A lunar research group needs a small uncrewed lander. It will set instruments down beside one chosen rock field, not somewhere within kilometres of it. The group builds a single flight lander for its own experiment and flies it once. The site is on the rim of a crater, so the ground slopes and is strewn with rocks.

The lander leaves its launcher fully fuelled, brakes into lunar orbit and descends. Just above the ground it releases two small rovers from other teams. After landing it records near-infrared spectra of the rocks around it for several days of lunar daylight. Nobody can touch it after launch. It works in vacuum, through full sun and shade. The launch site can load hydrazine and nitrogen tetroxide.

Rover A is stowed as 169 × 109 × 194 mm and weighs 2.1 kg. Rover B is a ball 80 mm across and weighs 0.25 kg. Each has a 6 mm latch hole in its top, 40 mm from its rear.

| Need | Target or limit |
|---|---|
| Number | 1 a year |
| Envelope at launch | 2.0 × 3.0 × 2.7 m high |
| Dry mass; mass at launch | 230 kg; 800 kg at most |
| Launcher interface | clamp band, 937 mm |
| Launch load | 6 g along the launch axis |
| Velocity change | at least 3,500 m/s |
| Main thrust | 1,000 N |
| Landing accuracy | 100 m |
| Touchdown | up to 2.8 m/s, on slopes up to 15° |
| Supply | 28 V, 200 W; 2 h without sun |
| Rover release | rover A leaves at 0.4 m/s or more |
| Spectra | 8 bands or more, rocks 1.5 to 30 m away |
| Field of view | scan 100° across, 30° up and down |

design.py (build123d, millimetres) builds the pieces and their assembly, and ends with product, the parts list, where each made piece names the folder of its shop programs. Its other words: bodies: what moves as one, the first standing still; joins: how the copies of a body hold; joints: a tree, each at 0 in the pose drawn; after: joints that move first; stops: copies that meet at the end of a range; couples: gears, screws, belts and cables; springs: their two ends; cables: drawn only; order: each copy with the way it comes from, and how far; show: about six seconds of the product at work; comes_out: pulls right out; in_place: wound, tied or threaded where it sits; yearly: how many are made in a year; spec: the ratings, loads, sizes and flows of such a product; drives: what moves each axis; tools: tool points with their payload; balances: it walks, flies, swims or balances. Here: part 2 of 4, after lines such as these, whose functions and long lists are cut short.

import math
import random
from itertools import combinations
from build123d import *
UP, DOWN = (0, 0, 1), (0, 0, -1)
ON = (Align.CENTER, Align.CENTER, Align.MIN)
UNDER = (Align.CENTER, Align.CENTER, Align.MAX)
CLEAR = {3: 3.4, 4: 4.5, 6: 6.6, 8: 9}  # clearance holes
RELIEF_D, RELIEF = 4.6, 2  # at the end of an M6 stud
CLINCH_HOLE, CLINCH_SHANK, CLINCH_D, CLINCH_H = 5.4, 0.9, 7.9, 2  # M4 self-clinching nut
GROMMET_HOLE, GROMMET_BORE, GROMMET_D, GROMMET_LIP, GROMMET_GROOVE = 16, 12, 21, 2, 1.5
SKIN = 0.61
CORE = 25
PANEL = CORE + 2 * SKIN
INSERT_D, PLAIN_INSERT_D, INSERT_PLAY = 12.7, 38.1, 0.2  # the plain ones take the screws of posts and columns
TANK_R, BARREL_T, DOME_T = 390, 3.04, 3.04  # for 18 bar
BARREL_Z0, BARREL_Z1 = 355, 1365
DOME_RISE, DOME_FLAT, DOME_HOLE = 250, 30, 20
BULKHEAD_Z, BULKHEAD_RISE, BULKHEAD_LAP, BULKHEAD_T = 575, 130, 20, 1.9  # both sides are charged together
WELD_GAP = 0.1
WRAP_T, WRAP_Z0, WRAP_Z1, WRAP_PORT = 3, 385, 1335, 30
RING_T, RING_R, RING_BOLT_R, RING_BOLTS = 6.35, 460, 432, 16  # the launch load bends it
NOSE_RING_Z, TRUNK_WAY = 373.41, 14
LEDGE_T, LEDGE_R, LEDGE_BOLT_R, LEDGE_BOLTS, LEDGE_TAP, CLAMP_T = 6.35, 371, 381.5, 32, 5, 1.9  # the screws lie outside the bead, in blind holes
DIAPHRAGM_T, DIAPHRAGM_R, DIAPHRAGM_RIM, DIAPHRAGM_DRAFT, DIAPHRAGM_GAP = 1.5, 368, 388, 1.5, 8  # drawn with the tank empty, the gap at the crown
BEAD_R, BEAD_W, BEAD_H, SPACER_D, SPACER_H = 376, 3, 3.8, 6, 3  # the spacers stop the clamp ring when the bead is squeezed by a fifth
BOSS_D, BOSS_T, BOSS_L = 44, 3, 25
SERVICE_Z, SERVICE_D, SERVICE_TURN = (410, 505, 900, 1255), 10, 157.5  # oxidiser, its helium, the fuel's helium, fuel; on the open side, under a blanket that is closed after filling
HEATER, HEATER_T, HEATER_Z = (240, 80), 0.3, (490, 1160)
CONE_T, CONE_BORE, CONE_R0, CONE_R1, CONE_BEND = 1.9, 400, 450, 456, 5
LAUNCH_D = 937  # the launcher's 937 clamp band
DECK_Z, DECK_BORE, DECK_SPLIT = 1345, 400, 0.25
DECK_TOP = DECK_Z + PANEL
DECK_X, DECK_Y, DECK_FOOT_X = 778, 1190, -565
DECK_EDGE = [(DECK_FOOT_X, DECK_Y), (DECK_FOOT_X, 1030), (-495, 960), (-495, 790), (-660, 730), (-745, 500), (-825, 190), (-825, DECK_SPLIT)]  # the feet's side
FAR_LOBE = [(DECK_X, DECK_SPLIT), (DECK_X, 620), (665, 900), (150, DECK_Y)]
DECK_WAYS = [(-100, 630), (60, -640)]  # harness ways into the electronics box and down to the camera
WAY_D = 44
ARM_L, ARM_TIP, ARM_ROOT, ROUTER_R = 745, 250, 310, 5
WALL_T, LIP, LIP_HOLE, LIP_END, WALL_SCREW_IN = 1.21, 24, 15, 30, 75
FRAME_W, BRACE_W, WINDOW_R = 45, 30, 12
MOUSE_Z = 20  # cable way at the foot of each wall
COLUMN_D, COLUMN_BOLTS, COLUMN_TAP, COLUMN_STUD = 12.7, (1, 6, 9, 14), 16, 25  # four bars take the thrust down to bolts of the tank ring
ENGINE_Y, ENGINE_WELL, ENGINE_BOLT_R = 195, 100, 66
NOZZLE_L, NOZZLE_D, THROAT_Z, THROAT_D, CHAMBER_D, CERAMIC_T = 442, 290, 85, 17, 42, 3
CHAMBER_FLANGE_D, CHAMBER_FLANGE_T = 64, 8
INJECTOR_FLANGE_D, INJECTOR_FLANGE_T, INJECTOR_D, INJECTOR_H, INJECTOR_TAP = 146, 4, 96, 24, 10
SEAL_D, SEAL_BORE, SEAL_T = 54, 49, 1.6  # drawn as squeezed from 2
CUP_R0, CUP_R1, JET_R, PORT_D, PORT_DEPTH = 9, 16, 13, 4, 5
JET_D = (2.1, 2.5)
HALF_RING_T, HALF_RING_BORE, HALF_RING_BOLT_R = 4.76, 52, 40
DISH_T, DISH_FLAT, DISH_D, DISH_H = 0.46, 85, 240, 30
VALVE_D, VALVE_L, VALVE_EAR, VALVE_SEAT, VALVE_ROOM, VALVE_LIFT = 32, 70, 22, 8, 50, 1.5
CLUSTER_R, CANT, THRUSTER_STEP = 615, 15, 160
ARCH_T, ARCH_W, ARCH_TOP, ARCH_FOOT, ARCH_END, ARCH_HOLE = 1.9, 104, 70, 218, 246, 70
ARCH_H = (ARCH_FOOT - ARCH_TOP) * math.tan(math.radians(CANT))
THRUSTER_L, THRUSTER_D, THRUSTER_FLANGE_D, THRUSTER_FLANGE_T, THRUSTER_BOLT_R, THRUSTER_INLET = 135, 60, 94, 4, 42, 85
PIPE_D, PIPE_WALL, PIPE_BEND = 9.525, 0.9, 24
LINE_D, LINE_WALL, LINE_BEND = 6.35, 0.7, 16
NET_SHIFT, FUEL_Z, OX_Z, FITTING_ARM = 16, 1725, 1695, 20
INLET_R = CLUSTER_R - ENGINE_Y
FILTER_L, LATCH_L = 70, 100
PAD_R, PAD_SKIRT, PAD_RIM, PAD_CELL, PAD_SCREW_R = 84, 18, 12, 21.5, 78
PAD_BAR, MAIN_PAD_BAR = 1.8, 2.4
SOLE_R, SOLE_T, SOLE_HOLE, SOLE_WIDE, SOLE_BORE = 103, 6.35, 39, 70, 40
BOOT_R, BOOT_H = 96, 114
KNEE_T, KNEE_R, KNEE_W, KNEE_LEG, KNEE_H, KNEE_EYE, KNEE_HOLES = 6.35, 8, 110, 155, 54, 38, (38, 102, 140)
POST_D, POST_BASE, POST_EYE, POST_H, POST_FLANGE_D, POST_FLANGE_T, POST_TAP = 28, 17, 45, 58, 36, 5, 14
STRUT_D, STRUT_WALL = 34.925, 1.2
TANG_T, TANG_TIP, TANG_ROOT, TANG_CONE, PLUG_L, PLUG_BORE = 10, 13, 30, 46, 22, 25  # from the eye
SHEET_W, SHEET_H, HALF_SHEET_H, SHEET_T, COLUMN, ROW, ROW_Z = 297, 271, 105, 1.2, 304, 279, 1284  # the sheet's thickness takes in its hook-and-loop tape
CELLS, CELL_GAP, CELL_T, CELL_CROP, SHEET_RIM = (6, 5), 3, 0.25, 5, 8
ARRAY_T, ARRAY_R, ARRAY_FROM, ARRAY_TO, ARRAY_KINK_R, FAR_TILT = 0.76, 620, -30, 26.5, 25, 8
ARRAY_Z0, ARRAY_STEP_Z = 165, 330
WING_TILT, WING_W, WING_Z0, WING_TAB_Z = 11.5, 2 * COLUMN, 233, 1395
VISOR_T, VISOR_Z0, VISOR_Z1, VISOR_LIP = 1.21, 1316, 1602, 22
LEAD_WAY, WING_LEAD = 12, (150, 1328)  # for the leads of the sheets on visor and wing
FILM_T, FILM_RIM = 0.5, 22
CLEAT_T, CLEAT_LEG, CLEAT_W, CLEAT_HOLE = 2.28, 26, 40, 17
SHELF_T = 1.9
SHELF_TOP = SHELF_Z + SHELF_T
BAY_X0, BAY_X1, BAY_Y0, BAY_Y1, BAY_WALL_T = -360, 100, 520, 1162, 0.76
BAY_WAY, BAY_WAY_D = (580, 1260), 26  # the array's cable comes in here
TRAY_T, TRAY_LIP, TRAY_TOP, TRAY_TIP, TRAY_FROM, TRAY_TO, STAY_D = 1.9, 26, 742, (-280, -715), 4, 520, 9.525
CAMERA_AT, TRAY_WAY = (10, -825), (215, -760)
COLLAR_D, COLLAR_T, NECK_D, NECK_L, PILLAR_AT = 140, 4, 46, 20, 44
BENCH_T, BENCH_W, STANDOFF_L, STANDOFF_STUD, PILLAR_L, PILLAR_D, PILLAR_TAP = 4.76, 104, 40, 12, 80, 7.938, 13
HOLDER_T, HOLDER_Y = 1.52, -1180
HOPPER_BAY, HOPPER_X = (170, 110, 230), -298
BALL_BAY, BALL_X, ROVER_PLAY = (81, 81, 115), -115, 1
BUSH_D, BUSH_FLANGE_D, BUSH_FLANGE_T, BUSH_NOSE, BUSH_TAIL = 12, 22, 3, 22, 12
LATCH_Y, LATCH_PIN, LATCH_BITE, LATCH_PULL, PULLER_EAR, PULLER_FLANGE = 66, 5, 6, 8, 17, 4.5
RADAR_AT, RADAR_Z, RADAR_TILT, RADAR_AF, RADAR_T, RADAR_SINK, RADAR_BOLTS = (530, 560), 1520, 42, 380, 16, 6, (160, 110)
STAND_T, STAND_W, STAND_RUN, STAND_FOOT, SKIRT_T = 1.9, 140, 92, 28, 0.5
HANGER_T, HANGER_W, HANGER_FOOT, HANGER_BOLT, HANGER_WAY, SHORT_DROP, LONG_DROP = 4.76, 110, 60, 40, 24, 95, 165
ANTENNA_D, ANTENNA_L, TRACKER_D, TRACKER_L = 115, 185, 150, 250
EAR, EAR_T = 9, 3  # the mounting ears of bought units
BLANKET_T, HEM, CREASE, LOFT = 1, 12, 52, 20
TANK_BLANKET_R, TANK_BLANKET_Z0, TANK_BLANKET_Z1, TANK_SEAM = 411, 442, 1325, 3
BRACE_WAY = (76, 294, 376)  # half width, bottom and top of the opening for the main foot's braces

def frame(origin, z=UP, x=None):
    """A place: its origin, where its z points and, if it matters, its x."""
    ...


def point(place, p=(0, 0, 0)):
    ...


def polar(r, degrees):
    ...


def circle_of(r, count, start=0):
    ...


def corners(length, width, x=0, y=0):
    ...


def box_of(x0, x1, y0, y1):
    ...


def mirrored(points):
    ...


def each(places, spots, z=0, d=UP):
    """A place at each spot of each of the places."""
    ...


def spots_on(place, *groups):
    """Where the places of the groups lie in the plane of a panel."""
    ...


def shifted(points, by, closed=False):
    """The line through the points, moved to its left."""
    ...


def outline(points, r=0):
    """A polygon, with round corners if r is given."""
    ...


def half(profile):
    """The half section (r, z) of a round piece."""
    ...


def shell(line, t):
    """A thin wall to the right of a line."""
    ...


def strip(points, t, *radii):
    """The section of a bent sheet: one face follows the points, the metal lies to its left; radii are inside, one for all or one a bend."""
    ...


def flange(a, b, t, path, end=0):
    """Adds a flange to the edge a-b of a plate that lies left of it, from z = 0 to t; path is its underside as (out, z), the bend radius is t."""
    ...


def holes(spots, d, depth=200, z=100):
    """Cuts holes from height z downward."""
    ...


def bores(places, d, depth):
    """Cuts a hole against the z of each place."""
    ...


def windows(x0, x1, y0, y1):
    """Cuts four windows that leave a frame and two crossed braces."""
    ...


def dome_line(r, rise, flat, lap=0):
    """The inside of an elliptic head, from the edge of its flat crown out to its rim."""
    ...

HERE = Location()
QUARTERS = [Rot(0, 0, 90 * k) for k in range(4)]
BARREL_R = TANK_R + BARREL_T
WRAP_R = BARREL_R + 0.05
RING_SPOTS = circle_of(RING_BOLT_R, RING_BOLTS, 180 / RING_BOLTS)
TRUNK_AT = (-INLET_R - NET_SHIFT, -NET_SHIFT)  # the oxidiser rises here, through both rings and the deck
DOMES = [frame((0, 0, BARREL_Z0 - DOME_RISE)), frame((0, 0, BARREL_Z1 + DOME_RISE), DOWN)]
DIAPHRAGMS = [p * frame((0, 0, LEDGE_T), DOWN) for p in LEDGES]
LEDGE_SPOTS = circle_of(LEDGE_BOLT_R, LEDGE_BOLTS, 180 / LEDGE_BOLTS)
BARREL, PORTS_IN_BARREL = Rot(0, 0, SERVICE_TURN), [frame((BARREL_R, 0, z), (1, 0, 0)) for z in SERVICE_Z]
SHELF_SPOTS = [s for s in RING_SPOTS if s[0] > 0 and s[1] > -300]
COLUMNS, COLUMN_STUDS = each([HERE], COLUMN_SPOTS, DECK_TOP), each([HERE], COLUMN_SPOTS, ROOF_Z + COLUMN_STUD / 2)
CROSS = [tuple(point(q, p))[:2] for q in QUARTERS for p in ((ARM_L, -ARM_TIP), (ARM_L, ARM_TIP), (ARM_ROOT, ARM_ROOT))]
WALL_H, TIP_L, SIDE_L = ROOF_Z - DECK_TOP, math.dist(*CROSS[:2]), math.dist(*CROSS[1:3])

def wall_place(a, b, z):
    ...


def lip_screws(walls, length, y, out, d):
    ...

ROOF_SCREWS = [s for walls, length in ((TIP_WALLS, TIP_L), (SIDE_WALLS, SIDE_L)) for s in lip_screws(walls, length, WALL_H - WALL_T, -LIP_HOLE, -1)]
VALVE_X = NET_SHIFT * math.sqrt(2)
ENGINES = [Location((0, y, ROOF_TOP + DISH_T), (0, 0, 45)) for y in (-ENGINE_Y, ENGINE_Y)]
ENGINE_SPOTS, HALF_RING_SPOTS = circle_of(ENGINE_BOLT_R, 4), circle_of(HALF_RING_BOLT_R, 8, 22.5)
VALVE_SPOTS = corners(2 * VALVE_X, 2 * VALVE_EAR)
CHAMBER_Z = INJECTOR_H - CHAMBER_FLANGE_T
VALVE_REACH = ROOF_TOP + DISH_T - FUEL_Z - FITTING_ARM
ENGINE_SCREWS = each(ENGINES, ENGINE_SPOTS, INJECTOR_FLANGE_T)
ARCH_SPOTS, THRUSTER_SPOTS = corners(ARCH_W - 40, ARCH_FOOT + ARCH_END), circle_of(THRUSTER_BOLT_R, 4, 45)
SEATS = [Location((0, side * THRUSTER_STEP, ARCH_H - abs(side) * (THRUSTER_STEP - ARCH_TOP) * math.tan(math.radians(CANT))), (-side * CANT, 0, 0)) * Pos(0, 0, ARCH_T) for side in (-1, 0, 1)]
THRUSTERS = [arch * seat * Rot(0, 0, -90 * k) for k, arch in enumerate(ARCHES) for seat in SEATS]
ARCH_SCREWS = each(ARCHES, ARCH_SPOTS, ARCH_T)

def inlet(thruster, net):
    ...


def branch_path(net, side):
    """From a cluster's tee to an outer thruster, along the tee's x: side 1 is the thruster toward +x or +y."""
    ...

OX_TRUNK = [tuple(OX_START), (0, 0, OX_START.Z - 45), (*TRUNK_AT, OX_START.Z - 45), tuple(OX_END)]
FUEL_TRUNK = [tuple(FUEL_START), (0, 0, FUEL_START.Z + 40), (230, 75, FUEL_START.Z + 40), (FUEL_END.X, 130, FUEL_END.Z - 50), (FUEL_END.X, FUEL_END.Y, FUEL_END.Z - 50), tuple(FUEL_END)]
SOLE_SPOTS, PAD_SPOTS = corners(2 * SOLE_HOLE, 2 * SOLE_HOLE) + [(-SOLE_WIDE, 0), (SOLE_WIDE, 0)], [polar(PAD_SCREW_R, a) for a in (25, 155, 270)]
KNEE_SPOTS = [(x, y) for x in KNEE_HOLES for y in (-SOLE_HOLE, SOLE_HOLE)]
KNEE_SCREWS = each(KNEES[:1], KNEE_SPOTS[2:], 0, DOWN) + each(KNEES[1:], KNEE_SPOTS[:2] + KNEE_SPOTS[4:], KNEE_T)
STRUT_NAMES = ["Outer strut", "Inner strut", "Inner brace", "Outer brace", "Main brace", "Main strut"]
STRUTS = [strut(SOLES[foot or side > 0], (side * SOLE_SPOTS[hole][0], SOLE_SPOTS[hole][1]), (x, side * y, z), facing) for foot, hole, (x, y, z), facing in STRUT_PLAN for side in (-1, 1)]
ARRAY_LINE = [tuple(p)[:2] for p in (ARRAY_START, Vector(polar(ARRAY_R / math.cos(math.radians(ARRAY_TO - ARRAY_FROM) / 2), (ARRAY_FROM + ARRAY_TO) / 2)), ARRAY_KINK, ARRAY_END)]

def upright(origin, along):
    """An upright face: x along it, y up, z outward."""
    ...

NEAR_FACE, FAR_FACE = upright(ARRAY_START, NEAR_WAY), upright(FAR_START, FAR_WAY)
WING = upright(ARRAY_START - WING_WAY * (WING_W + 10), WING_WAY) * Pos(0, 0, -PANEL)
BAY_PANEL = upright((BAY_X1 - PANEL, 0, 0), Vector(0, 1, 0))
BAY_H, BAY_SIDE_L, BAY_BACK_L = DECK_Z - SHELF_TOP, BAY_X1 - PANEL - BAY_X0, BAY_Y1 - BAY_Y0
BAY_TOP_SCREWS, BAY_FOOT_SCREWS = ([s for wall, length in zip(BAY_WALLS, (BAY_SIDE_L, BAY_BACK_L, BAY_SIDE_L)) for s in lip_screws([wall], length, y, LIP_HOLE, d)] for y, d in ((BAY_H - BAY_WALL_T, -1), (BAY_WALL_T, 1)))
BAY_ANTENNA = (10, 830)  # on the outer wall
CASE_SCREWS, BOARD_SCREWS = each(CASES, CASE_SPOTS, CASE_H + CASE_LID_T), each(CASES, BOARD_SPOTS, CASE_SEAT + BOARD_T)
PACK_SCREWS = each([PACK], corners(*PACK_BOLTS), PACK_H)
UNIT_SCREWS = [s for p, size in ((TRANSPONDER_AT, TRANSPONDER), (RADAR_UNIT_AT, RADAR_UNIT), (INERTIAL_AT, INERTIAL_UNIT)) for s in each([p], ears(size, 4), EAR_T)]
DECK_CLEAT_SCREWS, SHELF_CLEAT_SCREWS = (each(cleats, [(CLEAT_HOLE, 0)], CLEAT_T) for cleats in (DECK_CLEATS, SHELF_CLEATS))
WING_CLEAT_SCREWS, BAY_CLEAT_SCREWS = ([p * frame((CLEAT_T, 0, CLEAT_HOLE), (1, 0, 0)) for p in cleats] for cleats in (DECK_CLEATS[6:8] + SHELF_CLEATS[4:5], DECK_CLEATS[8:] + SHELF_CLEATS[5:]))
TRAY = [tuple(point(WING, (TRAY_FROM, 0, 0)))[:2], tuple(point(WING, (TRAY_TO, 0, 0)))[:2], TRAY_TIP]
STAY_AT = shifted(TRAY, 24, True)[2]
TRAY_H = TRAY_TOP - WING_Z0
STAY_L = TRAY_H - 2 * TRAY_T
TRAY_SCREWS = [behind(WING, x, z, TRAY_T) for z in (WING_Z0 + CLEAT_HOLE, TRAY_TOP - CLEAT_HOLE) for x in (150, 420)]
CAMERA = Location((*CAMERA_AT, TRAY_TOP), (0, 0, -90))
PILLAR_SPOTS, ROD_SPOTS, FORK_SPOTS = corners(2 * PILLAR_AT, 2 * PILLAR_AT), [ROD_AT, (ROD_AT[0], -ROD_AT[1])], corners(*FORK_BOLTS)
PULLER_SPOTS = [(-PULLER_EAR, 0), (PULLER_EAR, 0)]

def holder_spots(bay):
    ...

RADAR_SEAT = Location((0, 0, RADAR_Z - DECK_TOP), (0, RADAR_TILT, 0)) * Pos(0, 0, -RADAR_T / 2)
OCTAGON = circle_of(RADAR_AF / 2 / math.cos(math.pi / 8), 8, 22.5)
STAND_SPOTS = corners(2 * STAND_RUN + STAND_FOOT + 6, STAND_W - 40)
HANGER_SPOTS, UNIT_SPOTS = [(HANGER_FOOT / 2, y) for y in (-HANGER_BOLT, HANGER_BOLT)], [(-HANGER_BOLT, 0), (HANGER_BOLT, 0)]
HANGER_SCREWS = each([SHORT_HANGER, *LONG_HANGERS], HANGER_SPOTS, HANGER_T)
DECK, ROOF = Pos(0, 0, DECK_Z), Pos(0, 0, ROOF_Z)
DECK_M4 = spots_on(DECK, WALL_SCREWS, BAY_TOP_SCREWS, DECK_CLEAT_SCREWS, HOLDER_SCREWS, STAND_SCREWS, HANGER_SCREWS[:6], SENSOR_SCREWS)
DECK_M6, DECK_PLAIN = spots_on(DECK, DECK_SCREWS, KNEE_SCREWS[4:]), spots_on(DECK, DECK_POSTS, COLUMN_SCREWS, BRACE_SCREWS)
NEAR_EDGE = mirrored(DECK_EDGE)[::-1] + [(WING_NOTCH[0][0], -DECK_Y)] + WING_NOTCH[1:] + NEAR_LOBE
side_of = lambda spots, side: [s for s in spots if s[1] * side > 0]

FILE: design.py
PANELS = {
    "Near deck": (DECK, NEAR_EDGE, side_of(DECK_M4, -1), side_of(DECK_M6, -1), side_of(DECK_PLAIN, -1), [([(0, 0)], 2 * DECK_BORE), (DECK_WAYS[1:], WAY_D), ([TRUNK_AT], 16)]),
    "Far deck": (DECK, FAR_LOBE + DECK_EDGE, side_of(DECK_M4, 1), side_of(DECK_M6, 1), side_of(DECK_PLAIN, 1), [([(0, 0)], 2 * DECK_BORE), (DECK_WAYS[:1], WAY_D)]),
    "Thruster panel": (ROOF, CROSS, spots_on(ROOF, ROOF_SCREWS, ARCH_SCREWS), spots_on(ROOF, ENGINE_SCREWS, KNEE_SCREWS[:4], COLUMNS), [], [(spots_on(ROOF, ENGINES), ENGINE_WELL), (spots_on(ROOF, [t * Pos(0, 0, -35) for t in THRUSTERS]), 92)]),
    "Wing": (WING, [(0, WING_Z0), (WING_W, WING_Z0), (WING_W, DECK_Z), (COLUMN, DECK_Z), (COLUMN, WING_TAB_Z), (0, WING_TAB_Z)], spots_on(WING, WING_CLEAT_SCREWS, TRAY_SCREWS, CASE_SCREWS[12:]), [], [], [([WING_LEAD], LEAD_WAY)]),
    "Radiator panel": (BAY_PANEL, box_of(BAY_Y0, BAY_Y1, SHELF_TOP, DECK_Z), spots_on(BAY_PANEL, BAY_CLEAT_SCREWS, CASE_SCREWS[:12], UNIT_SCREWS), spots_on(BAY_PANEL, PACK_SCREWS), [], [([BAY_WAY], BAY_WAY_D)]),
}
INSERTS = {piece: [(name, panel[0] * Pos(*s, SKIN)) for name, panel in PANELS.items() for s in panel[k]] for k, piece in enumerate(("Insert M4", "Insert M6", "Plain insert"), 2)}
ARRAY_BACK = shifted(ARRAY_LINE, ARRAY_T + 1.5)
SHELF_EDGE = [(250, -330), tuple(point(WING, (545, 0, -40)))[:2], tuple(point(WING, (545, 0, -2)))[:2], tuple(point(WING, (WING_W, 0, -2)))[:2], ARRAY_BACK[0], *circle_of(ARRAY_R - 2.5, 72)[-6:], *circle_of(ARRAY_R - 2.5, 72)[:6], *ARRAY_BACK[2:],
              (BAY_X1 + 40, DECK_Y), (BAY_X0 - LIP - 2, DECK_Y), (BAY_X0 - LIP - 2, BAY_Y0 - LIP - 2), (-40, BAY_Y0 - LIP - 2), (40, 380)]


# Blankets: the pattern of each
def wall_pattern(length):
    w, notch = length / 2 - 1.5, MOUSE_Z + GROMMET_D / 2 + 2
    return dict(edge=[(-w, 8), (-40, 8), (-12, notch), (12, notch), (40, 8), (w, 8), (w, WALL_H + PANEL), (-w, WALL_H + PANEL)])


def round_tank(x, y, lift):
    from_seam = TANK_SPAN - abs(x)
    r = BARREL_R + WRAP_T + (TANK_BLANKET_R - BARREL_R - WRAP_T) * min(max(from_seam - HEM, 0) / 70, 1) + lift * min(from_seam / 120, 1)
    return (*polar(r, 90 - math.degrees(x / BARREL_R)), y)


def over_tank(x, y, lift):
    across, out, along = round_tank(x, y, lift)
    return (across, along, out)


def in_arc(x, y, lift):
    """Lays a blanket into the hollow back of the array."""
    r = ARRAY_R - ARRAY_T
    deep, across = polar(r - lift, math.degrees(x / r))
    return (across, y, r - deep)


def over_pad(x, y, lift):
    """Lays a disc over a foot: its hem on the sole, the rest over the dome."""
    r, seam = math.hypot(x, y), BOOT_FLAT - HEM / math.cos(math.pi / BOOT_SIDES)
    slope = math.pi / 2 * min(r / seam, 1)
    out = BOOT_R * math.sin(slope) + (SOLE_R - BOOT_R) * max(r - seam, 0) / HEM
    lift *= math.cos(slope)
    return (x / r * (out + lift * math.sin(slope)), y / r * (out + lift * math.sin(slope)), (BOOT_H + lift) * math.cos(slope))


TANK_SPAN, BOOT_FLAT, BOOT_SIDES = BARREL_R * math.pi / 4 - TANK_SEAM / 2, 175, 28
ARC_SPAN, ARC_MIDDLE = ARRAY_R * math.radians(ARRAY_TO - ARRAY_FROM) / 2 - 30, (ARRAY_FROM + ARRAY_TO) / 2
ARC_FACE = upright(polar(ARRAY_R, ARC_MIDDLE), Vector(polar(1, ARC_MIDDLE + 90)))
TRAY_SIDES = [wall_place(a, b, WING_Z0) for a, b in ((TRAY[2], TRAY[0]), (TRAY[1], TRAY[2]))]
OUTER_L, INNER_L = math.dist(TRAY[2], TRAY[0]), math.dist(TRAY[1], TRAY[2])
TRAY_COVER = [(p[0] + (q[0] - p[0]) * f, p[1] + (q[1] - p[1]) * f) for p, q, f in ((TRAY[0], TRAY[1], 0), (TRAY[0], TRAY[1], 1), (TRAY[2], TRAY[1], 0.14), (TRAY[2], TRAY[0], 0.13))]
SHIELD_EDGE = [tuple(point(q, p))[:2] for q in QUARTERS for p in ((CLUSTER_R - ARCH_W / 2 - 2, -276), (CLUSTER_R - ARCH_W / 2 - 2, 276), (ARM_ROOT, ARM_ROOT))]
PATTERNS = {
    "Tip blanket": wall_pattern(TIP_L),
    "Brace blanket": wall_pattern(TIP_L) | dict(openings=[box_of(-BRACE_WAY[0], *BRACE_WAY)]),
    "Side blanket": wall_pattern(SIDE_L),
    "Heat shield": dict(edge=SHIELD_EDGE, openings=[[(x, y + e) for x, y in circle_of(DISH_D / 2 + 6, 12)] for e in (-ENGINE_Y, ENGINE_Y)], loft=12, crease=62),
    "Tank blanket": dict(edge=box_of(-TANK_SPAN, TANK_SPAN, 0, TANK_BLANKET_Z1 - TANK_BLANKET_Z0), lay=over_tank, loft=16),
    "Foot blanket": dict(edge=circle_of(BOOT_FLAT, BOOT_SIDES), lay=over_pad, loft=7, crease=40),
    "Radome": dict(edge=OCTAGON, loft=26, crease=80),
    "Near top blanket": dict(edge=[(-10, -1186), (222, -1186), (282, -858), (372, -822), (372, -790), (-10, -790)]),
    "Far top blanket": dict(edge=[(-380, 790), (690, 790), (660, 896), (150, 1186), (-380, 1186)]),
    "Near under blanket": dict(edge=mirrored([(-490, -1186), (-110, -1186), (-110, -840), (-10, -760), (-10, -475), (-240, -420), (-420, -260), (-730, -260), (-730, -500), (-655, -725), (-490, -785)])),
    "Far under blanket": dict(edge=mirrored([(-490, 1186), (-392, 1186), (-392, 488), (-240, 420), (-420, 260), (-730, 260), (-730, 500), (-655, 725), (-490, 785)])),
    "Wing blanket": dict(edge=box_of(2, WING_W - 2, TRAY_TOP + 2, DECK_Z - CLEAT_LEG - 4)),
    "Array blanket": dict(edge=box_of(4, COLUMN - 2, SHELF_TOP + CLEAT_LEG + 4, DECK_Z - CLEAT_LEG - 4)),
    "Arc blanket": dict(edge=box_of(-ARC_SPAN, ARC_SPAN, SHELF_TOP + CLEAT_LEG + 4, DECK_Z - CLEAT_LEG - 4), lay=in_arc, loft=14, crease=60),
    "Bay back blanket": dict(edge=box_of(-BAY_BACK_L / 2, BAY_BACK_L / 2, 8, BAY_H - 8), crease=60),
    "Bay outer blanket": dict(edge=box_of(-BAY_SIDE_L / 2 - PANEL, BAY_SIDE_L / 2, 8, BAY_H - 8), openings=[[(x + BAY_ANTENNA[0], y + BAY_ANTENNA[1]) for x, y in circle_of(ANTENNA_D / 2 + 7, 8)]], crease=60),
    "Bay inner blanket": dict(edge=box_of(-BAY_SIDE_L / 2, BAY_SIDE_L / 2 + PANEL, 8, BAY_H - 8), crease=60),
    "Shelf blanket": dict(edge=mirrored([(BAY_X0 + 2, BAY_Y0 + 2), (BAY_X1 - 4, BAY_Y0 + 2), (BAY_X1 - 4, BAY_Y1 - 2), (BAY_X0 + 2, BAY_Y1 - 2)]), crease=60),
    "Box outer blanket": dict(edge=box_of(2 - OUTER_L / 2, OUTER_L / 2 - 2, 0, TRAY_H)),
    "Box inner blanket": dict(edge=[(32 - INNER_L / 2, 0), (INNER_L / 2, 0), (INNER_L / 2 + 320, -110), (INNER_L / 2 + 320, 0), (INNER_L / 2, 330), (INNER_L / 2, TRAY_H), (32 - INNER_L / 2, TRAY_H)]),  # it runs on to the front foot
    "Box floor blanket": dict(edge=shifted(mirrored(TRAY_COVER)[::-1], 4, True)),
}
TANK_BLANKETS = [q * upright((0, 0, TANK_BLANKET_Z0), Vector(0, 1, 0)) for q in QUARTERS]


# ---- Tank ----

DOME_LINE = [(DOME_HOLE / 2, 0), *dome_line(TANK_R, DOME_RISE, DOME_FLAT)]
BULKHEAD_LINE = [(0, 0), *dome_line(TANK_R - WELD_GAP - BULKHEAD_T, BULKHEAD_RISE, 100, BULKHEAD_LAP)]
OX_DEPTH, FUEL_DEPTH = (abs(dome.position.Z - p.position.Z) - DIAPHRAGM_GAP for dome, p in zip(DOMES, DIAPHRAGMS))
CONE_H = NOSE_RING_Z - CONE_T
CONE_LINE = [(CONE_BORE, 0), (CONE_R0 - CONE_BEND, 0), (CONE_R0 - 0.3 * CONE_BEND, 0.3 * CONE_BEND), (CONE_R0, CONE_BEND), (CONE_R1, CONE_H - CONE_BEND), (CONE_R1 + 0.3 * CONE_BEND, CONE_H - 0.3 * CONE_BEND), (CONE_R1 + CONE_BEND, CONE_H), (LAUNCH_D / 2, CONE_H)]
PIPE_BORE, LINE_BORE = PIPE_D - 2 * PIPE_WALL, LINE_D - 2 * LINE_WALL
BOSS_BORE = 7.7
BOSS_OUTSIDE = [(DOME_HOLE / 2 - WELD_GAP / 2, -DOME_T), (DOME_HOLE / 2 - WELD_GAP / 2, 0), (BOSS_D / 2, 0), (BOSS_D / 2, BOSS_T), (PIPE_D / 2 + 3, BOSS_T), (PIPE_D / 2, BOSS_T + 3), (PIPE_D / 2, BOSS_L)]


def solid_of(outside, bore=0):
    """The half section of a turned piece from its outside, which rises in z."""
    return half([(bore / 2, outside[0][1]), *outside, (bore / 2, outside[-1][1])])


def stud(shoulder, length):
    """The outside of an M6 stud below a shoulder, with its chamfer and relief."""
    return [(2.4, shoulder - length), (3, shoulder - length + 0.6), (3, shoulder - RELIEF), (RELIEF_D / 2, shoulder - RELIEF), (RELIEF_D / 2, shoulder), (3, shoulder)]


def sleeve(r, t, z0, z1, ports, d):
    with BuildPart() as part:
        revolve(half(box_of(r, r + t, z0, z1)), Axis.Z)
        bores([p * Pos(0, 0, 10) for p in ports], d, 20)
    return part.part


def make_barrel():
    return sleeve(TANK_R, BARREL_T, BARREL_Z0, BARREL_Z1, PORTS_IN_BARREL, SERVICE_D + WELD_GAP)


def make_tank_wrap():
    return sleeve(WRAP_R, WRAP_T, WRAP_Z0, WRAP_Z1, PORTS_IN_BARREL, WRAP_PORT)


def make_dome():
    with BuildPart() as dome:
        revolve(half(shell(DOME_LINE, DOME_T)), Axis.Z)
        with Locations((0, 0, DOME_RISE)):
            Cylinder(TANK_R + 10, 5, align=ON, mode=Mode.SUBTRACT)  # the rim is trimmed square for the girth weld
    return dome.part


def make_bulkhead():
    with BuildPart() as bulkhead:
        revolve(half(shell(BULKHEAD_LINE, BULKHEAD_T)), Axis.Z)
    return bulkhead.part


def make_outlet_boss():
    with BuildPart() as boss:
        revolve(solid_of(BOSS_OUTSIDE, BOSS_BORE), Axis.Z)
    return boss.part


def flat_ring(r0, r1, t, *patterns):
    with BuildPart() as ring:
        with BuildSketch():
            Circle(r1)
            Circle(r0, mode=Mode.SUBTRACT)
        extrude(amount=t)
        for spots, d in patterns:
            holes(spots, d)
    return ring.part


def make_tank_ring():
    return flat_ring(BARREL_R + WELD_GAP, RING_R, RING_T, (RING_SPOTS, CLEAR[6]), ([TRUNK_AT], TRUNK_WAY))


def make_diaphragm_ledge():
    with BuildPart() as ledge:
        add(flat_ring(LEDGE_R, TANK_R - WELD_GAP, LEDGE_T))
        holes(LEDGE_SPOTS, 3, LEDGE_TAP, LEDGE_T)
    return ledge.part


def make_diaphragm_clamp():
    return flat_ring(LEDGE_R, DIAPHRAGM_RIM, CLAMP_T, (LEDGE_SPOTS, CLEAR[3]))


def diaphragm_lines(depth):
    """The inside and the outside of a cup that follows the dome, with a bead under its rim."""
    rise = DOME_RISE - DIAPHRAGM_GAP
    r = DIAPHRAGM_R - (depth - rise) * math.tan(math.radians(DIAPHRAGM_DRAFT))
    inside = [(0, -depth), *[(x, z - depth) for x, z in dome_line(r, rise, DOME_FLAT)[::2]], (DIAPHRAGM_R, 0), (DIAPHRAGM_RIM, 0)]
    return inside, [*shifted(inside, -DIAPHRAGM_T)[:-1], (BEAD_R - BEAD_W - 0.2, -DIAPHRAGM_T), (BEAD_R - BEAD_W, -BEAD_H), (BEAD_R, -BEAD_H), (BEAD_R + 0.2, -DIAPHRAGM_T), (DIAPHRAGM_RIM, -DIAPHRAGM_T)]


def diaphragm(depth):
    inside, outside = diaphragm_lines(depth)
    with BuildPart() as cup:
        revolve(half(inside + outside[::-1]), Axis.Z)
        holes(LEDGE_SPOTS, SPACER_D, 5, 1)
    return cup.part


def make_fuel_diaphragm():
    return diaphragm(FUEL_DEPTH)


def make_oxidiser_diaphragm():
    return diaphragm(OX_DEPTH)


def make_launch_ring():
    with BuildPart() as ring:
        revolve(half(shell(CONE_LINE, CONE_T)), Axis.Z)
        holes(RING_SPOTS, CLEAR[6], 10, 5)
        holes(mirrored([TRUNK_AT]), TRUNK_WAY, 10, 5)
    return ring.part


def make_tank_heater():
    r = WRAP_R + WRAP_T
    span = math.degrees(HEATER[0] / r)
    with BuildPart() as heater:
        revolve(Rot(0, 0, -span / 2) * half(box_of(r, r + HEATER_T, 0, HEATER[1])), Axis.Z, span)
    return heater.part


def make_service_valve():
    with BuildPart() as valve:
        revolve(solid_of([(SERVICE_D / 2, -BARREL_T), (SERVICE_D / 2, -0.5), (13, -0.5), (13, 2), (5, 3), (5, 6)]), Axis.Z)
        with BuildSketch(Plane.XZ):
            with Locations((0, -BARREL_R)):
                Circle(BARREL_R)
        extrude(amount=20, both=True, mode=Mode.SUBTRACT)  # its saddle
        Cylinder(SERVICE_D / 2, BARREL_T, align=UNDER)
        with BuildSketch(Plane.XY.offset(6)):
            RegularPolygon(7, 6, major_radius=False)
        extrude(amount=8)  # the sealing cap
        holes([(0, 0)], 4, 10, 4)
    return valve.part


# ---- Sandwich panels ----

SKIN_HOLES, CORE_HOLES = (CLEAR[4], CLEAR[6], CLEAR[6]), [d + INSERT_PLAY for d in (INSERT_D, INSERT_D, PLAIN_INSERT_D)]


def layer(name, t, sizes):
    _, edge, *inserts, openings = PANELS[name]
    with BuildPart() as part:
        extrude(outline(edge), t)
        if edge is CROSS:
            fillet(part.edges().filter_by(Axis.Z).sort_by_distance((0, 0, 0))[:4], ROUTER_R)
        for spots, d in [*openings, *zip(inserts, sizes)]:
            holes(spots, d)
    return part.part


def skin(name):
    return layer(name, SKIN, SKIN_HOLES)


def core(name):
    return layer(name, CORE, CORE_HOLES)


def make_near_deck_skin():
    return skin("Near deck")


def make_near_deck_core():
    return core("Near deck")


def make_far_deck_skin():
    return skin("Far deck")


def make_far_deck_core():
    return core("Far deck")


def make_thruster_panel_skin():
    return skin("Thruster panel")


def make_thruster_panel_core():
    return core("Thruster panel")


def make_wing_skin():
    return skin("Wing")


def make_wing_core():
    return core("Wing")


def make_radiator_panel_skin():
    return skin("Radiator panel")


def make_radiator_panel_core():
    return core("Radiator panel")


INSERT_OUTSIDE, PLAIN_INSERT_OUTSIDE = ([(d / 2 - 0.3, 0), (d / 2, 0.3), (d / 2, CORE - 0.3), (d / 2 - 0.3, CORE)] for d in (INSERT_D, PLAIN_INSERT_D))


def insert(bore, outside=INSERT_OUTSIDE):
    with BuildPart() as part:
        revolve(solid_of(outside, bore), Axis.Z)
    return part.part


def make_insert_m4():
    return insert(4)


def make_insert_m6():
    return insert(6)


def make_plain_insert():
    return insert(CLEAR[6], PLAIN_INSERT_OUTSIDE)


# ---- Bent walls and brackets ----

def wall(length, height, t, top_out, cuts=(), plain_top=0):
    """A braced web with a lip at its foot, turned outward, and one at its top."""
    x, rim = length / 2 - 2, FRAME_W - BRACE_W / 2
    top, lip = (height, LIP) if top_out else (height - t, -LIP)
    with BuildPart() as part:
        extrude(Plane.YZ * strip([(0, LIP), (0, -t), (top, -t), (top, lip)], t, t), x, both=True)
        with Locations(*[(side * x, y, 0) for side in (-1, 1) for y in (0, height)]):
            Box(2 * LIP_END, 6 * t, 3 * LIP, mode=Mode.SUBTRACT)  # the lips stop short of the corners
        windows(rim - x, x - rim, rim, height - plain_top - rim)
        bores(lip_screws([HERE], length, t + 1, LIP_HOLE, 1), CLEAR[4], t + 2)
        bores(lip_screws([HERE], length, height - t - 1, math.copysign(LIP_HOLE, lip), -1), CLEAR[4], t + 2)
        for spots, d in cuts:
            holes(spots, d, 4, 2)
    return part.part


def make_tip_wall():
    return wall(TIP_L, WALL_H, WALL_T, False, [([(0, MOUSE_Z)], GROMMET_HOLE)])


def make_side_wall():
    return wall(SIDE_L, WALL_H, WALL_T, False, [([(0, MOUSE_Z)], GROMMET_HOLE)])


def make_bay_outer_wall():
    return wall(BAY_SIDE_L, BAY_H, BAY_WALL_T, True, [([BAY_ANTENNA], HANGER_WAY), ([(BAY_ANTENNA[0] + x, BAY_ANTENNA[1]) for x, _ in UNIT_SPOTS], CLEAR[4])], BAY_H - BAY_ANTENNA[1] + ANTENNA_D / 2)


def make_bay_back_wall():
    return wall(BAY_BACK_L, BAY_H, BAY_WALL_T, True)


def make_bay_inner_wall():
    return wall(BAY_SIDE_L, BAY_H, BAY_WALL_T, True)


def angle(t, r, width, foot, height, foot_spots, upright_spots, d, way_d=0):
    """A foot along +x and an upright along +z; the holes of the upright are given as (y, z)."""
    with BuildPart() as part:
        extrude(Plane.XZ * strip([(0, height), (0, 0), (foot, 0)], t, r), width / 2, both=True)
        holes(foot_spots, d, t + 2, t + 1)
        bores([frame((t + 1, y, z), (1, 0, 0)) for y, z in upright_spots], d, t + 2)
        if way_d:
            bores([frame((t + 1, 0, upright_spots[0][1]), (1, 0, 0))], way_d, t + 2)
    return part.part


def make_cleat():
    return angle(CLEAT_T, CLEAT_T, CLEAT_W, CLEAT_LEG, CLEAT_LEG, [(CLEAT_HOLE, 0)], [(0, CLEAT_HOLE)], CLEAR[4])


def make_foot_bracket():
    return angle(KNEE_T, KNEE_R, KNEE_W, KNEE_LEG, KNEE_H, KNEE_SPOTS, [(y, KNEE_EYE) for y in (-SOLE_HOLE, SOLE_HOLE)], CLEAR[6])


def hanger(drop):
    return angle(HANGER_T, KNEE_R, HANGER_W, HANGER_FOOT, drop + HANGER_BOLT, HANGER_SPOTS, [(y, drop) for y, _ in UNIT_SPOTS], CLEAR[4], HANGER_WAY)


def make_short_hanger():
    return hanger(SHORT_DROP)


def make_long_hanger():
    return hanger(LONG_DROP)


def make_thruster_arch():
    with BuildPart() as arch:
        extrude(Plane.YZ * strip([(-ARCH_END, 0), (-ARCH_FOOT, 0), (-ARCH_TOP, ARCH_H), (ARCH_TOP, ARCH_H), (ARCH_FOOT, 0), (ARCH_END, 0)], ARCH_T, ARCH_T), ARCH_W / 2, both=True)
        bores(each(SEATS, [(0, 0)], 1), ARCH_HOLE, 4)
        bores(each(SEATS, THRUSTER_SPOTS, 1), CLINCH_HOLE, 4)
        holes(ARCH_SPOTS, CLEAR[4])
    return arch.part


def make_radar_stand():
    under = point(RADAR_SEAT, (0, 0, -STAND_T))
    top = lambda x: (x, under.Z - (x - under.X) * math.tan(math.radians(RADAR_TILT)))
    with BuildPart() as stand:
        extrude(Plane.XZ * strip([(-STAND_RUN - STAND_FOOT, 0), (-STAND_RUN, 0), top(-STAND_RUN), top(STAND_RUN), (STAND_RUN, 0), (STAND_RUN + STAND_FOOT, 0)], STAND_T, STAND_T), STAND_W / 2, both=True)
        bores(each([RADAR_SEAT], corners(*RADAR_BOLTS), 1), CLINCH_HOLE, 4)
        bores([RADAR_SEAT * Pos(0, 0, 1), frame((2 - STAND_RUN, 0, 70), (1, 0, 0))], STAND_W - 50, 6)
        holes(STAND_SPOTS, CLEAR[4], 4, 3)
    return stand.part


def make_radar_skirt():
    tilt = math.radians(RADAR_TILT)
    plan = [(x * math.cos(tilt) + math.copysign(RADAR_T / 2 * math.sin(tilt) + 0.5, x), y + math.copysign(0.05, y)) for x, y in OCTAGON[::-1]]
    with BuildPart(mode=Mode.PRIVATE) as form:
        extrude(outline(plan, 1), 2 * (RADAR_Z - DECK_TOP) + 20)
        split(bisect_by=Plane(RADAR_SEAT * Pos(0, 0, RADAR_T - 2)), keep=Keep.BOTTOM)
    with BuildPart() as skirt:
        add(Solid.thicken(Shell([face for face in form.faces() if abs(face.normal_at().Z) < 0.01]), SKIRT_T))
        with Locations((plan[0][0], 0, 0)):
            Box(4, 1, 2 * RADAR_Z, mode=Mode.SUBTRACT)  # its seam
        bores([frame((plan[3][0] + 2, 0, MOUSE_Z), (1, 0, 0))], GROMMET_HOLE, 4)
    return skirt.part


def make_nose_shelf():
    with BuildPart() as shelf:
        extrude(outline(SHELF_EDGE), SHELF_T)
        holes([(0, 0)], 2 * (BARREL_R + 6))  # clears the ring's weld
        windows(BAY_X0 + 25, BAY_X1 - PANEL - 15, BAY_Y0 + 25, BAY_Y1 - 25)
        holes([polar(533, a) for a in (-28, -14, 0, 14, 28, 42, 56)], 100)
        holes(SHELF_SPOTS, CLEAR[6])
        holes(spots_on(HERE, SHELF_CLEAT_SCREWS, BAY_FOOT_SCREWS, HANGER_SCREWS[6:]), CLINCH_HOLE)
    return shelf.part


def make_array_backing():
    with BuildPart() as backing:
        extrude(Plane.XY.offset(ARRAY_Z0) * strip(ARRAY_LINE, ARRAY_T, ARRAY_R - ARRAY_T, ARRAY_KINK_R), DECK_Z - ARRAY_Z0, dir=UP)
        with Locations(FAR_FACE * Pos(2 * COLUMN, ARRAY_Z0, 0)):
            Box(2 * COLUMN, 2 * (ARRAY_STEP_Z - ARRAY_Z0), 10, mode=Mode.SUBTRACT)  # room for the antenna
    return backing.part


def make_visor():
    edge = box_of(-COLUMN, COLUMN, VISOR_Z0, VISOR_Z1)
    with BuildPart() as visor:
        extrude(outline(edge), VISOR_T)
        lip = [(VISOR_T, 0), (VISOR_T, -VISOR_LIP)]
        flange((COLUMN, DECK_TOP + 2), edge[2], VISOR_T, lip, 2)
        flange(edge[2], edge[3], VISOR_T, lip, 2)
        flange(edge[3], (-COLUMN, DECK_TOP + 2), VISOR_T, lip, 2)
        holes([(0, DECK_TOP + MOUSE_Z)], LEAD_WAY)
    return visor.part


def film(edge, *openings):
    with BuildPart() as part:
        extrude(outline(edge, 5), FILM_T)
        holes(openings, BAY_WAY_D)
    return part.part


def make_wing_radiator():
    return film(box_of(FILM_RIM, WING_W - FILM_RIM, WING_Z0 + FILM_RIM, ROW_Z - 2 * ROW - FILM_RIM))


def make_bay_radiator():
    return film(box_of(BAY_Y0 + FILM_RIM, BAY_Y1 - FILM_RIM, SHELF_TOP + CLEAT_LEG + 4, DECK_Z - CLEAT_LEG - 4), BAY_WAY)


def tray(up, *patterns):
    """Lid or floor of the instrument box; its underside is z = 0 and its lips turn up or down."""
    edge = shifted(TRAY, 2 * TRAY_T, True)
    lip = [(2 * TRAY_T, 0), (2 * TRAY_T, TRAY_LIP)] if up else [(TRAY_T, 0), (TRAY_T, TRAY_T - TRAY_LIP)]
    with BuildPart() as part:
        extrude(outline(edge), TRAY_T)
        for a, b in zip(edge, edge[1:] + edge[:1]):
            flange(a, b, TRAY_T, lip, 34)
        bores([Pos(0, 0, -WING_Z0 if up else TRAY_T - TRAY_TOP) * p * Pos(0, 0, 1) for p in (TRAY_SCREWS[:2] if up else TRAY_SCREWS[2:])], CLEAR[4], 4)
        for spots, d in [([STAY_AT], CLEAR[4]), *patterns]:
            holes(spots, d)
    return part.part


def make_box_floor():
    return tray(True, ([(95, -845)], 220))


def make_box_lid():
    return tray(False, ([CAMERA_AT], NECK_D + 0.2), (spots_on(HERE, each([CAMERA], PILLAR_SPOTS)), CLEAR[4]), ([TRAY_WAY], GROMMET_HOLE))


CABLE_BUSH_OUTSIDE = [(GROMMET_D / 2, -GROMMET_LIP), (GROMMET_D / 2, 0), (GROMMET_HOLE / 2 - 0.05, 0), (GROMMET_HOLE / 2 - 0.05, 6.5), (GROMMET_HOLE / 2 - 0.5, 7)]


def make_cable_bush():
    with BuildPart() as bush:
        revolve(solid_of(CABLE_BUSH_OUTSIDE, GROMMET_BORE), Axis.Z)
    return bush.part


def pillar(d, length, thread=4, depth=PILLAR_TAP):
    with BuildPart() as part:
        Cylinder(d / 2, length, align=ON)
        bores([Pos(0, 0, length), frame((0, 0, 0), DOWN)], thread, depth)
    return part.part


def make_box_stay():
    return pillar(STAY_D, STAY_L)


def make_thrust_column():
    return pillar(COLUMN_D, WALL_H, 6, COLUMN_TAP)


def holder(bay):
    """Roof at z = 0, two side walls on feet, and the back wall that carries the ejector."""
    (width, height, length), t = bay, HOLDER_T
    roof = box_of(t - width / 2, width / 2 - t, -length, -t)
    with BuildPart() as part:
        extrude(outline(roof), t)
        for a, b in (roof[1:3], (roof[3], roof[0])):
            flange(a, b, t, [(t, 0), (t, -height), (t + LIP, -height)], 2)
        flange(*roof[2:], t, [(t, 0), (t, 1 - height)], 2)
        holes(holder_spots(bay), CLEAR[4], 4, 3 - height)
        holes([(0, -LATCH_Y)], LATCH_PIN + 0.5)
        holes([(x, -LATCH_Y) for x, _ in PULLER_SPOTS], 3)
        bores([frame((0, t + 1, -height / 2), (0, 1, 0))], BUSH_D + 0.2, t + 2)
    return part.part


def make_hopper_holder():
    return holder(HOPPER_BAY)


def make_ball_holder():
    return holder(BALL_BAY)


# ---- Engines and feed ----

INJECTOR_OUTSIDE = [(INJECTOR_FLANGE_D / 2, 0), (INJECTOR_FLANGE_D / 2, INJECTOR_FLANGE_T), (INJECTOR_D / 2, INJECTOR_FLANGE_T), (INJECTOR_D / 2, INJECTOR_H)]
SEAL_Z = CHAMBER_Z - SEAL_T
CUP_Z = SEAL_Z - (CUP_R1 - CUP_R0)
INJECTOR_INSIDE = [(CHAMBER_FLANGE_D / 2 + 0.6, INJECTOR_H), (CHAMBER_FLANGE_D / 2 + 0.1, INJECTOR_H - 0.5), (CHAMBER_FLANGE_D / 2 + 0.1, CHAMBER_Z), (SEAL_D / 2 + 0.1, CHAMBER_Z), (SEAL_D / 2 + 0.1, SEAL_Z), (CUP_R1, SEAL_Z), (CUP_R0, CUP_Z)]
JETS = [frame((side * JET_R, 0, CUP_Z + JET_R - CUP_R0), (-side, 0, 1)) for side in (-1, 1)]
JET_L = (VALVE_X - JET_R) * math.sqrt(2) - 1.5
DISH_LINE = [(ENGINE_WELL / 2, 0), (DISH_FLAT, 0), (DISH_D / 2, DISH_H)]


def make_injector():
    with BuildPart() as injector:
        revolve(half([(0, 0), *INJECTOR_OUTSIDE, *INJECTOR_INSIDE, (0, CUP_Z)]), Axis.Z)
        holes(ENGINE_SPOTS, CLEAR[6])
        holes(HALF_RING_SPOTS, 4, INJECTOR_TAP, INJECTOR_H)
        bores(each([HERE], VALVE_SPOTS, 0, DOWN), 4, INJECTOR_TAP)
        bores(each([HERE], [(-VALVE_X, 0), (VALVE_X, 0)], 0, DOWN), PORT_D, PORT_DEPTH)
        for jet, d in zip(JETS, JET_D):
            bores([jet * Pos(0, 0, 1)], d, JET_L + 1)
    return injector.part

def make_chamber_clamp():
    with BuildPart() as clamp:
        with BuildSketch():
            Circle(INJECTOR_D / 2)
            Circle(HALF_RING_BORE / 2, mode=Mode.SUBTRACT)
            with Locations((0, 0.5)):
                Rectangle(2 * INJECTOR_D, INJECTOR_D, align=(Align.CENTER, Align.MIN), mode=Mode.INTERSECT)
        extrude(amount=HALF_RING_T)
        holes(HALF_RING_SPOTS[:4], CLEAR[4])
    return clamp.part


def make_engine_shield():
    with BuildPart() as dish:
        revolve(half(shell(DISH_LINE, DISH_T)), Axis.Z)
        holes(ENGINE_SPOTS, CLEAR[6])
    return dish.part


def bell(throat, exit_d, z0, z1, steps):
    """The profile of a bell nozzle from its throat to its lip."""
    return [(throat / 2 + (exit_d - throat) / 2 * (1.62 * f - 0.62 * f * f), z0 + (z1 - z0) * f) for f in (k / steps for k in range(steps + 1))]


def make_thrust_chamber():
    r = CHAMBER_D / 2
    inside = [(r, 0), (r, THROAT_Z - 32), (r - 2, THROAT_Z - 22), (THROAT_D / 2 + 2, THROAT_Z - 7), *bell(THROAT_D, NOZZLE_D - 2 * CERAMIC_T, THROAT_Z, NOZZLE_L, 24)]
    with BuildPart() as chamber:
        revolve(half(shell(inside, CERAMIC_T)), Axis.Z)
        revolve(half(box_of(r + 1, CHAMBER_FLANGE_D / 2, 0, CHAMBER_FLANGE_T)), Axis.Z)
    return chamber.part


def make_chamber_seal():
    return flat_ring(SEAL_BORE / 2, SEAL_D / 2, SEAL_T)


def make_main_valve_body():
    with BuildPart() as body:
        revolve(half([(PORT_D / 2, 0), (4, 0), (4, 1.2), (6, 1.2), (6, 0), (VALVE_D / 2, 0), (VALVE_D / 2, VALVE_L - 8), (VALVE_D / 2 - 4, VALVE_L - 8), (VALVE_D / 2 - 4, VALVE_L), (PIPE_D / 2, VALVE_L), (PIPE_D / 2, VALVE_REACH),
                      (PIPE_BORE / 2, VALVE_REACH), (PIPE_BORE / 2, VALVE_ROOM), (7, VALVE_ROOM), (7, VALVE_SEAT), (PORT_D / 2, VALVE_SEAT)]), Axis.Z)
        with BuildSketch():
            SlotCenterToCenter(2 * VALVE_EAR, 14, rotation=90)
            Circle(VALVE_D / 2 - 1, mode=Mode.SUBTRACT)
        extrude(amount=EAR_T)
        holes([(0, -VALVE_EAR), (0, VALVE_EAR)], CLEAR[4])
    return body.part


def make_main_valve_poppet():
    with BuildPart() as poppet:
        with Locations((0, 0, VALVE_SEAT)):
            Cylinder(4.5, VALVE_ROOM - VALVE_SEAT - 6, align=ON)
        with BuildSketch(Plane.XY.offset(VALVE_SEAT + 6)):
            Rectangle(20, 2)
            Rectangle(2, 20)
            Circle(6.95, mode=Mode.INTERSECT)  # four guide ribs; the flow passes between them
        extrude(amount=VALVE_ROOM - VALVE_SEAT - 6 - VALVE_LIFT)
    return poppet.part


def make_valve_seal():
    with BuildPart() as ring:
        Torus(4.75, 0.75)
    return ring.part


def make_thruster():
    flare = bell(9, THRUSTER_D, 62, THRUSTER_L, 8)
    with BuildPart() as thruster:
        revolve(half([(0, 0), (THRUSTER_FLANGE_D / 2, 0), (THRUSTER_FLANGE_D / 2, THRUSTER_FLANGE_T), (22, THRUSTER_FLANGE_T), (22, 14), (14, 20), (8, 22), (8, 52), *flare, *[(r - 1.2, z) for r, z in flare[::-1]], (0, 62)]), Axis.Z)
        with Locations((NET_SHIFT, NET_SHIFT), (-NET_SHIFT, -NET_SHIFT)):
            Cylinder(11, 58, align=UNDER)  # its two valves
            Cylinder(LINE_D / 2, THRUSTER_INLET, align=UNDER)
        holes([(NET_SHIFT, NET_SHIFT), (-NET_SHIFT, -NET_SHIFT)], LINE_BORE, 20, 20 - THRUSTER_INLET)
        holes(THRUSTER_SPOTS, CLEAR[4])
    return thruster.part


def fitting(wide, narrow=()):
    """A butt-weld fitting with stubs for the two sizes of tube."""
    stubs = [(d, PIPE_D, PIPE_BORE) for d in wide] + [(d, LINE_D, LINE_BORE) for d in narrow]
    with BuildPart() as part:
        Box(13, 13, 13)
        for d, outside, _ in stubs:
            with Locations(frame((0, 0, 0), d)):
                Cylinder(outside / 2, FITTING_ARM, align=ON)
        Box(9, 9, 9, mode=Mode.SUBTRACT)
        for d, _, bore in stubs:
            bores([frame(Vector(d) * FITTING_ARM, d)], bore, FITTING_ARM)
    return part.part


def make_feed_cross():
    return fitting([(1, 0, 0), (-1, 0, 0), (0, 1, 0), (0, -1, 0)])


def make_feed_tee():
    return fitting([(1, 0, 0), (-1, 0, 0), UP])


def make_cluster_tee():
    return fitting([(-1, 0, 0)], [(0, 1, 0), (0, -1, 0), UP])


def in_line(d, length):
    return solid_of([(PIPE_D / 2, 0), (PIPE_D / 2, 16), (d / 2 - 4, 16), (d / 2, 20), (d / 2, length - 20), (d / 2 - 4, length - 16), (PIPE_D / 2, length - 16), (PIPE_D / 2, length)], PIPE_BORE)


def make_latch_valve():
    with BuildPart() as valve:
        revolve(in_line(40, LATCH_L), Axis.Z)
        with Locations(frame((18, 0, LATCH_L / 2), (1, 0, 0))):
            Cylinder(9, 42, align=ON)  # its pressure sensor
    return valve.part


def make_filter():
    with BuildPart() as part:
        revolve(in_line(28, FILTER_L), Axis.Z)
    return part.part


PIPES = {
    "Short pipe": ([(0, 0, 0), (0, 0, ENGINE_Y - 2 * FITTING_ARM)], PIPE_D, PIPE_WALL, PIPE_BEND),
    "Middle pipe": ([(0, 0, 0), (0, 0, INLET_R - 2 * FITTING_ARM)], PIPE_D, PIPE_WALL, PIPE_BEND),
    "Long pipe": ([(0, 0, 0), (0, 0, CLUSTER_R - 2 * FITTING_ARM)], PIPE_D, PIPE_WALL, PIPE_BEND),
    "Engine riser": ([(0, 0, 0), (0, 0, FUEL_Z - OX_Z)], PIPE_D, PIPE_WALL, PIPE_BEND),
    "Fuel riser": ([(0, 0, 0), (0, 0, inlet(THRUSTERS[1], 0).position.Z - FUEL_Z - FITTING_ARM)], LINE_D, LINE_WALL, LINE_BEND),
    "Oxidiser riser": ([(0, 0, 0), (0, 0, inlet(THRUSTERS[1], 1).position.Z - OX_Z - FITTING_ARM)], LINE_D, LINE_WALL, LINE_BEND),
    "Fuel branch A": (branch_path(0, 1), LINE_D, LINE_WALL, LINE_BEND),
    "Fuel branch B": (branch_path(0, -1), LINE_D, LINE_WALL, LINE_BEND),
    "Oxidiser branch A": (branch_path(1, 1), LINE_D, LINE_WALL, LINE_BEND),
    "Oxidiser branch B": (branch_path(1, -1), LINE_D, LINE_WALL, LINE_BEND),
    "Fuel trunk": (FUEL_TRUNK, PIPE_D, PIPE_WALL, PIPE_BEND),
    "Oxidiser trunk": (OX_TRUNK, PIPE_D, PIPE_WALL, PIPE_BEND),
}
PIPES |= {name: ([(0, 0, 0), (0, 0, STRUTS[2 * k][2])], STRUT_D, STRUT_WALL, 0) for k, name in enumerate(STRUT_NAMES)}


def tube(name):
    points, d, t, r = PIPES[name]
    with BuildPart() as part:
        with BuildLine() as path:
            FilletPolyline(*points, radius=r) if len(points) > 2 else Line(*points)
        with BuildSketch(Plane(points[0], z_dir=Vector(points[1]) - Vector(points[0]))):
            Circle(d / 2)
            Circle(d / 2 - t, mode=Mode.SUBTRACT)
        sweep(path=path.line)
    return part.part


def make_short_pipe():
    return tube("Short pipe")


def make_middle_pipe():
    return tube("Middle pipe")


def make_long_pipe():
    return tube("Long pipe")


def make_engine_riser():
    return tube("Engine riser")


def make_fuel_riser():
    return tube("Fuel riser")


def make_oxidiser_riser():
    return tube("Oxidiser riser")


def make_fuel_branch_a():
    return tube("Fuel branch A")


def make_fuel_branch_b():
    return tube("Fuel branch B")


def make_oxidiser_branch_a():
    return tube("Oxidiser branch A")


def make_oxidiser_branch_b():
    return tube("Oxidiser branch B")


def make_fuel_trunk():
    return tube("Fuel trunk")


def make_oxidiser_trunk():
    return tube("Oxidiser trunk")


def make_outer_strut():
    return tube("Outer strut")


def make_inner_strut():
    return tube("Inner strut")


def make_inner_brace():
    return tube("Inner brace")


def make_outer_brace():
    return tube("Outer brace")


def make_main_brace():
    return tube("Main brace")


def make_main_strut():
    return tube("Main strut")


# ---- Feet ----

PLUG_D = STRUT_D - 2 * STRUT_WALL - 0.15  # leaves the bond line
STRUT_END_OUTSIDE = [(POST_D / 2, -TANG_TIP), (POST_D / 2, TANG_ROOT + 4), (STRUT_D / 2, TANG_CONE - 2), (STRUT_D / 2, TANG_CONE), (PLUG_D / 2, TANG_CONE), (PLUG_D / 2, TANG_CONE + PLUG_L - 1), (PLUG_D / 2 - 1, TANG_CONE + PLUG_L)]
POST_OUTSIDE = [(POST_FLANGE_D / 2, 0), (POST_FLANGE_D / 2, POST_FLANGE_T), (POST_D / 2, POST_FLANGE_T + (POST_FLANGE_D - POST_D) / 2), (POST_D / 2, POST_H)]


def make_strut_end():
    with BuildPart() as end:
        revolve(solid_of(STRUT_END_OUTSIDE), Axis.Z)
        holes([(0, 0)], PLUG_BORE, PLUG_L, TANG_CONE + PLUG_L)
        with Locations((0, -POST_D / 2, TANG_ROOT), (0, TANG_T + POST_D / 2, TANG_ROOT)):
            Box(2 * POST_D, POST_D, 2 * TANG_ROOT, align=UNDER, mode=Mode.SUBTRACT)
        bores([frame((0, POST_D, 0), (0, 1, 0))], CLEAR[8], 2 * POST_D)
    return end.part


def make_strut_post():
    with BuildPart() as post:
        revolve(solid_of(POST_OUTSIDE), Axis.Z)
        with Locations((0, POST_D / 2, POST_BASE)):
            Box(2 * POST_D, POST_D, POST_H, align=ON, mode=Mode.SUBTRACT)
        bores([frame((0, POST_D, POST_EYE), (0, 1, 0))], 8, 2 * POST_D)
        bores([frame((0, 0, 0), DOWN)], 6, POST_TAP)
    return post.part


def make_sole():
    with BuildPart() as sole:
        Cylinder(SOLE_R, SOLE_T, align=ON)
        holes(SOLE_SPOTS, CLEAR[6])
        holes(PAD_SPOTS, CLEAR[4])
        holes([(0, 0)], SOLE_BORE)
    return sole.part


def crush_pad(bar, screws):
    cell, raised = PAD_CELL - bar, 2.5 * PAD_CELL + bar / 2
    with BuildPart() as pad:
        with BuildSketch(Plane.XZ):
            with BuildLine():
                dome = CenterArc((0, PAD_SKIRT), PAD_R, 0, 85)  # a small flat is left at its crown
                Polyline(dome @ 1, (0, (dome @ 1).Y), (0, 0), (PAD_R, 0), dome @ 0)
            make_face()
        revolve(axis=Axis.Z)
        for plane, rows, middle in ((Plane.XY, 8, 0), (Plane.XZ, 5, raised), (Plane.YZ, 5, raised)):
            with BuildSketch(plane):
                with Locations((0, middle)), GridLocations(PAD_CELL, PAD_CELL, 8, rows):
                    Rectangle(cell, cell)
            extrude(amount=2 * PAD_R, both=True, mode=Mode.SUBTRACT)
        revolve(half(box_of(PAD_R - PAD_RIM, PAD_R + 0.5, 0, PAD_RIM + 2)), Axis.Z)
        holes(screws, 15, 12, 11)
        holes(PAD_SPOTS, 2.9, 14, 13)
    return pad.part


def make_crush_pad():
    return crush_pad(PAD_BAR, SOLE_SPOTS[:4])


def make_main_crush_pad():
    return crush_pad(MAIN_PAD_BAR, SOLE_SPOTS)


# ---- Solar sheets ----

def cell_field(width, height, counts):
    pitch = [(size - 2 * SHEET_RIM) / count for size, count in zip((width, height), counts)]
    with BuildSketch() as cells:
        with GridLocations(*pitch, *counts):
            Rectangle(pitch[0] - CELL_GAP, pitch[1] - CELL_GAP)
        chamfer(cells.vertices(), CELL_CROP)
    return cells.sketch


def solar_sheet(height, counts):
    with BuildPart() as sheet:
        Box(SHEET_W, height, SHEET_T - CELL_T, align=ON)
        extrude(cell_field(SHEET_W, height, counts), SHEET_T)
    return sheet.part


def make_solar_sheet():
    return solar_sheet(SHEET_H, CELLS)


def make_half_solar_sheet():
    return solar_sheet(HALF_SHEET_H, (CELLS[0], 2))


def make_curved_solar_sheet():
    def arc(t, width):
        with BuildSketch(Plane.XZ) as section:
            with Locations((0, -ARRAY_R)):
                Circle(ARRAY_R + t)
                Circle(ARRAY_R + 0.05, mode=Mode.SUBTRACT)
            Rectangle(width, 100, mode=Mode.INTERSECT)
        return section.sketch

    chord = 2 * ARRAY_R * math.sin(SHEET_W / 2 / ARRAY_R)
    with BuildPart() as sheet:
        extrude(arc(SHEET_T, chord), SHEET_H / 2, both=True)
        extrude(cell_field(chord, SHEET_H, CELLS), 50, both=True, mode=Mode.INTERSECT)
        extrude(arc(SHEET_T - CELL_T, chord), SHEET_H / 2, both=True)
    return sheet.part
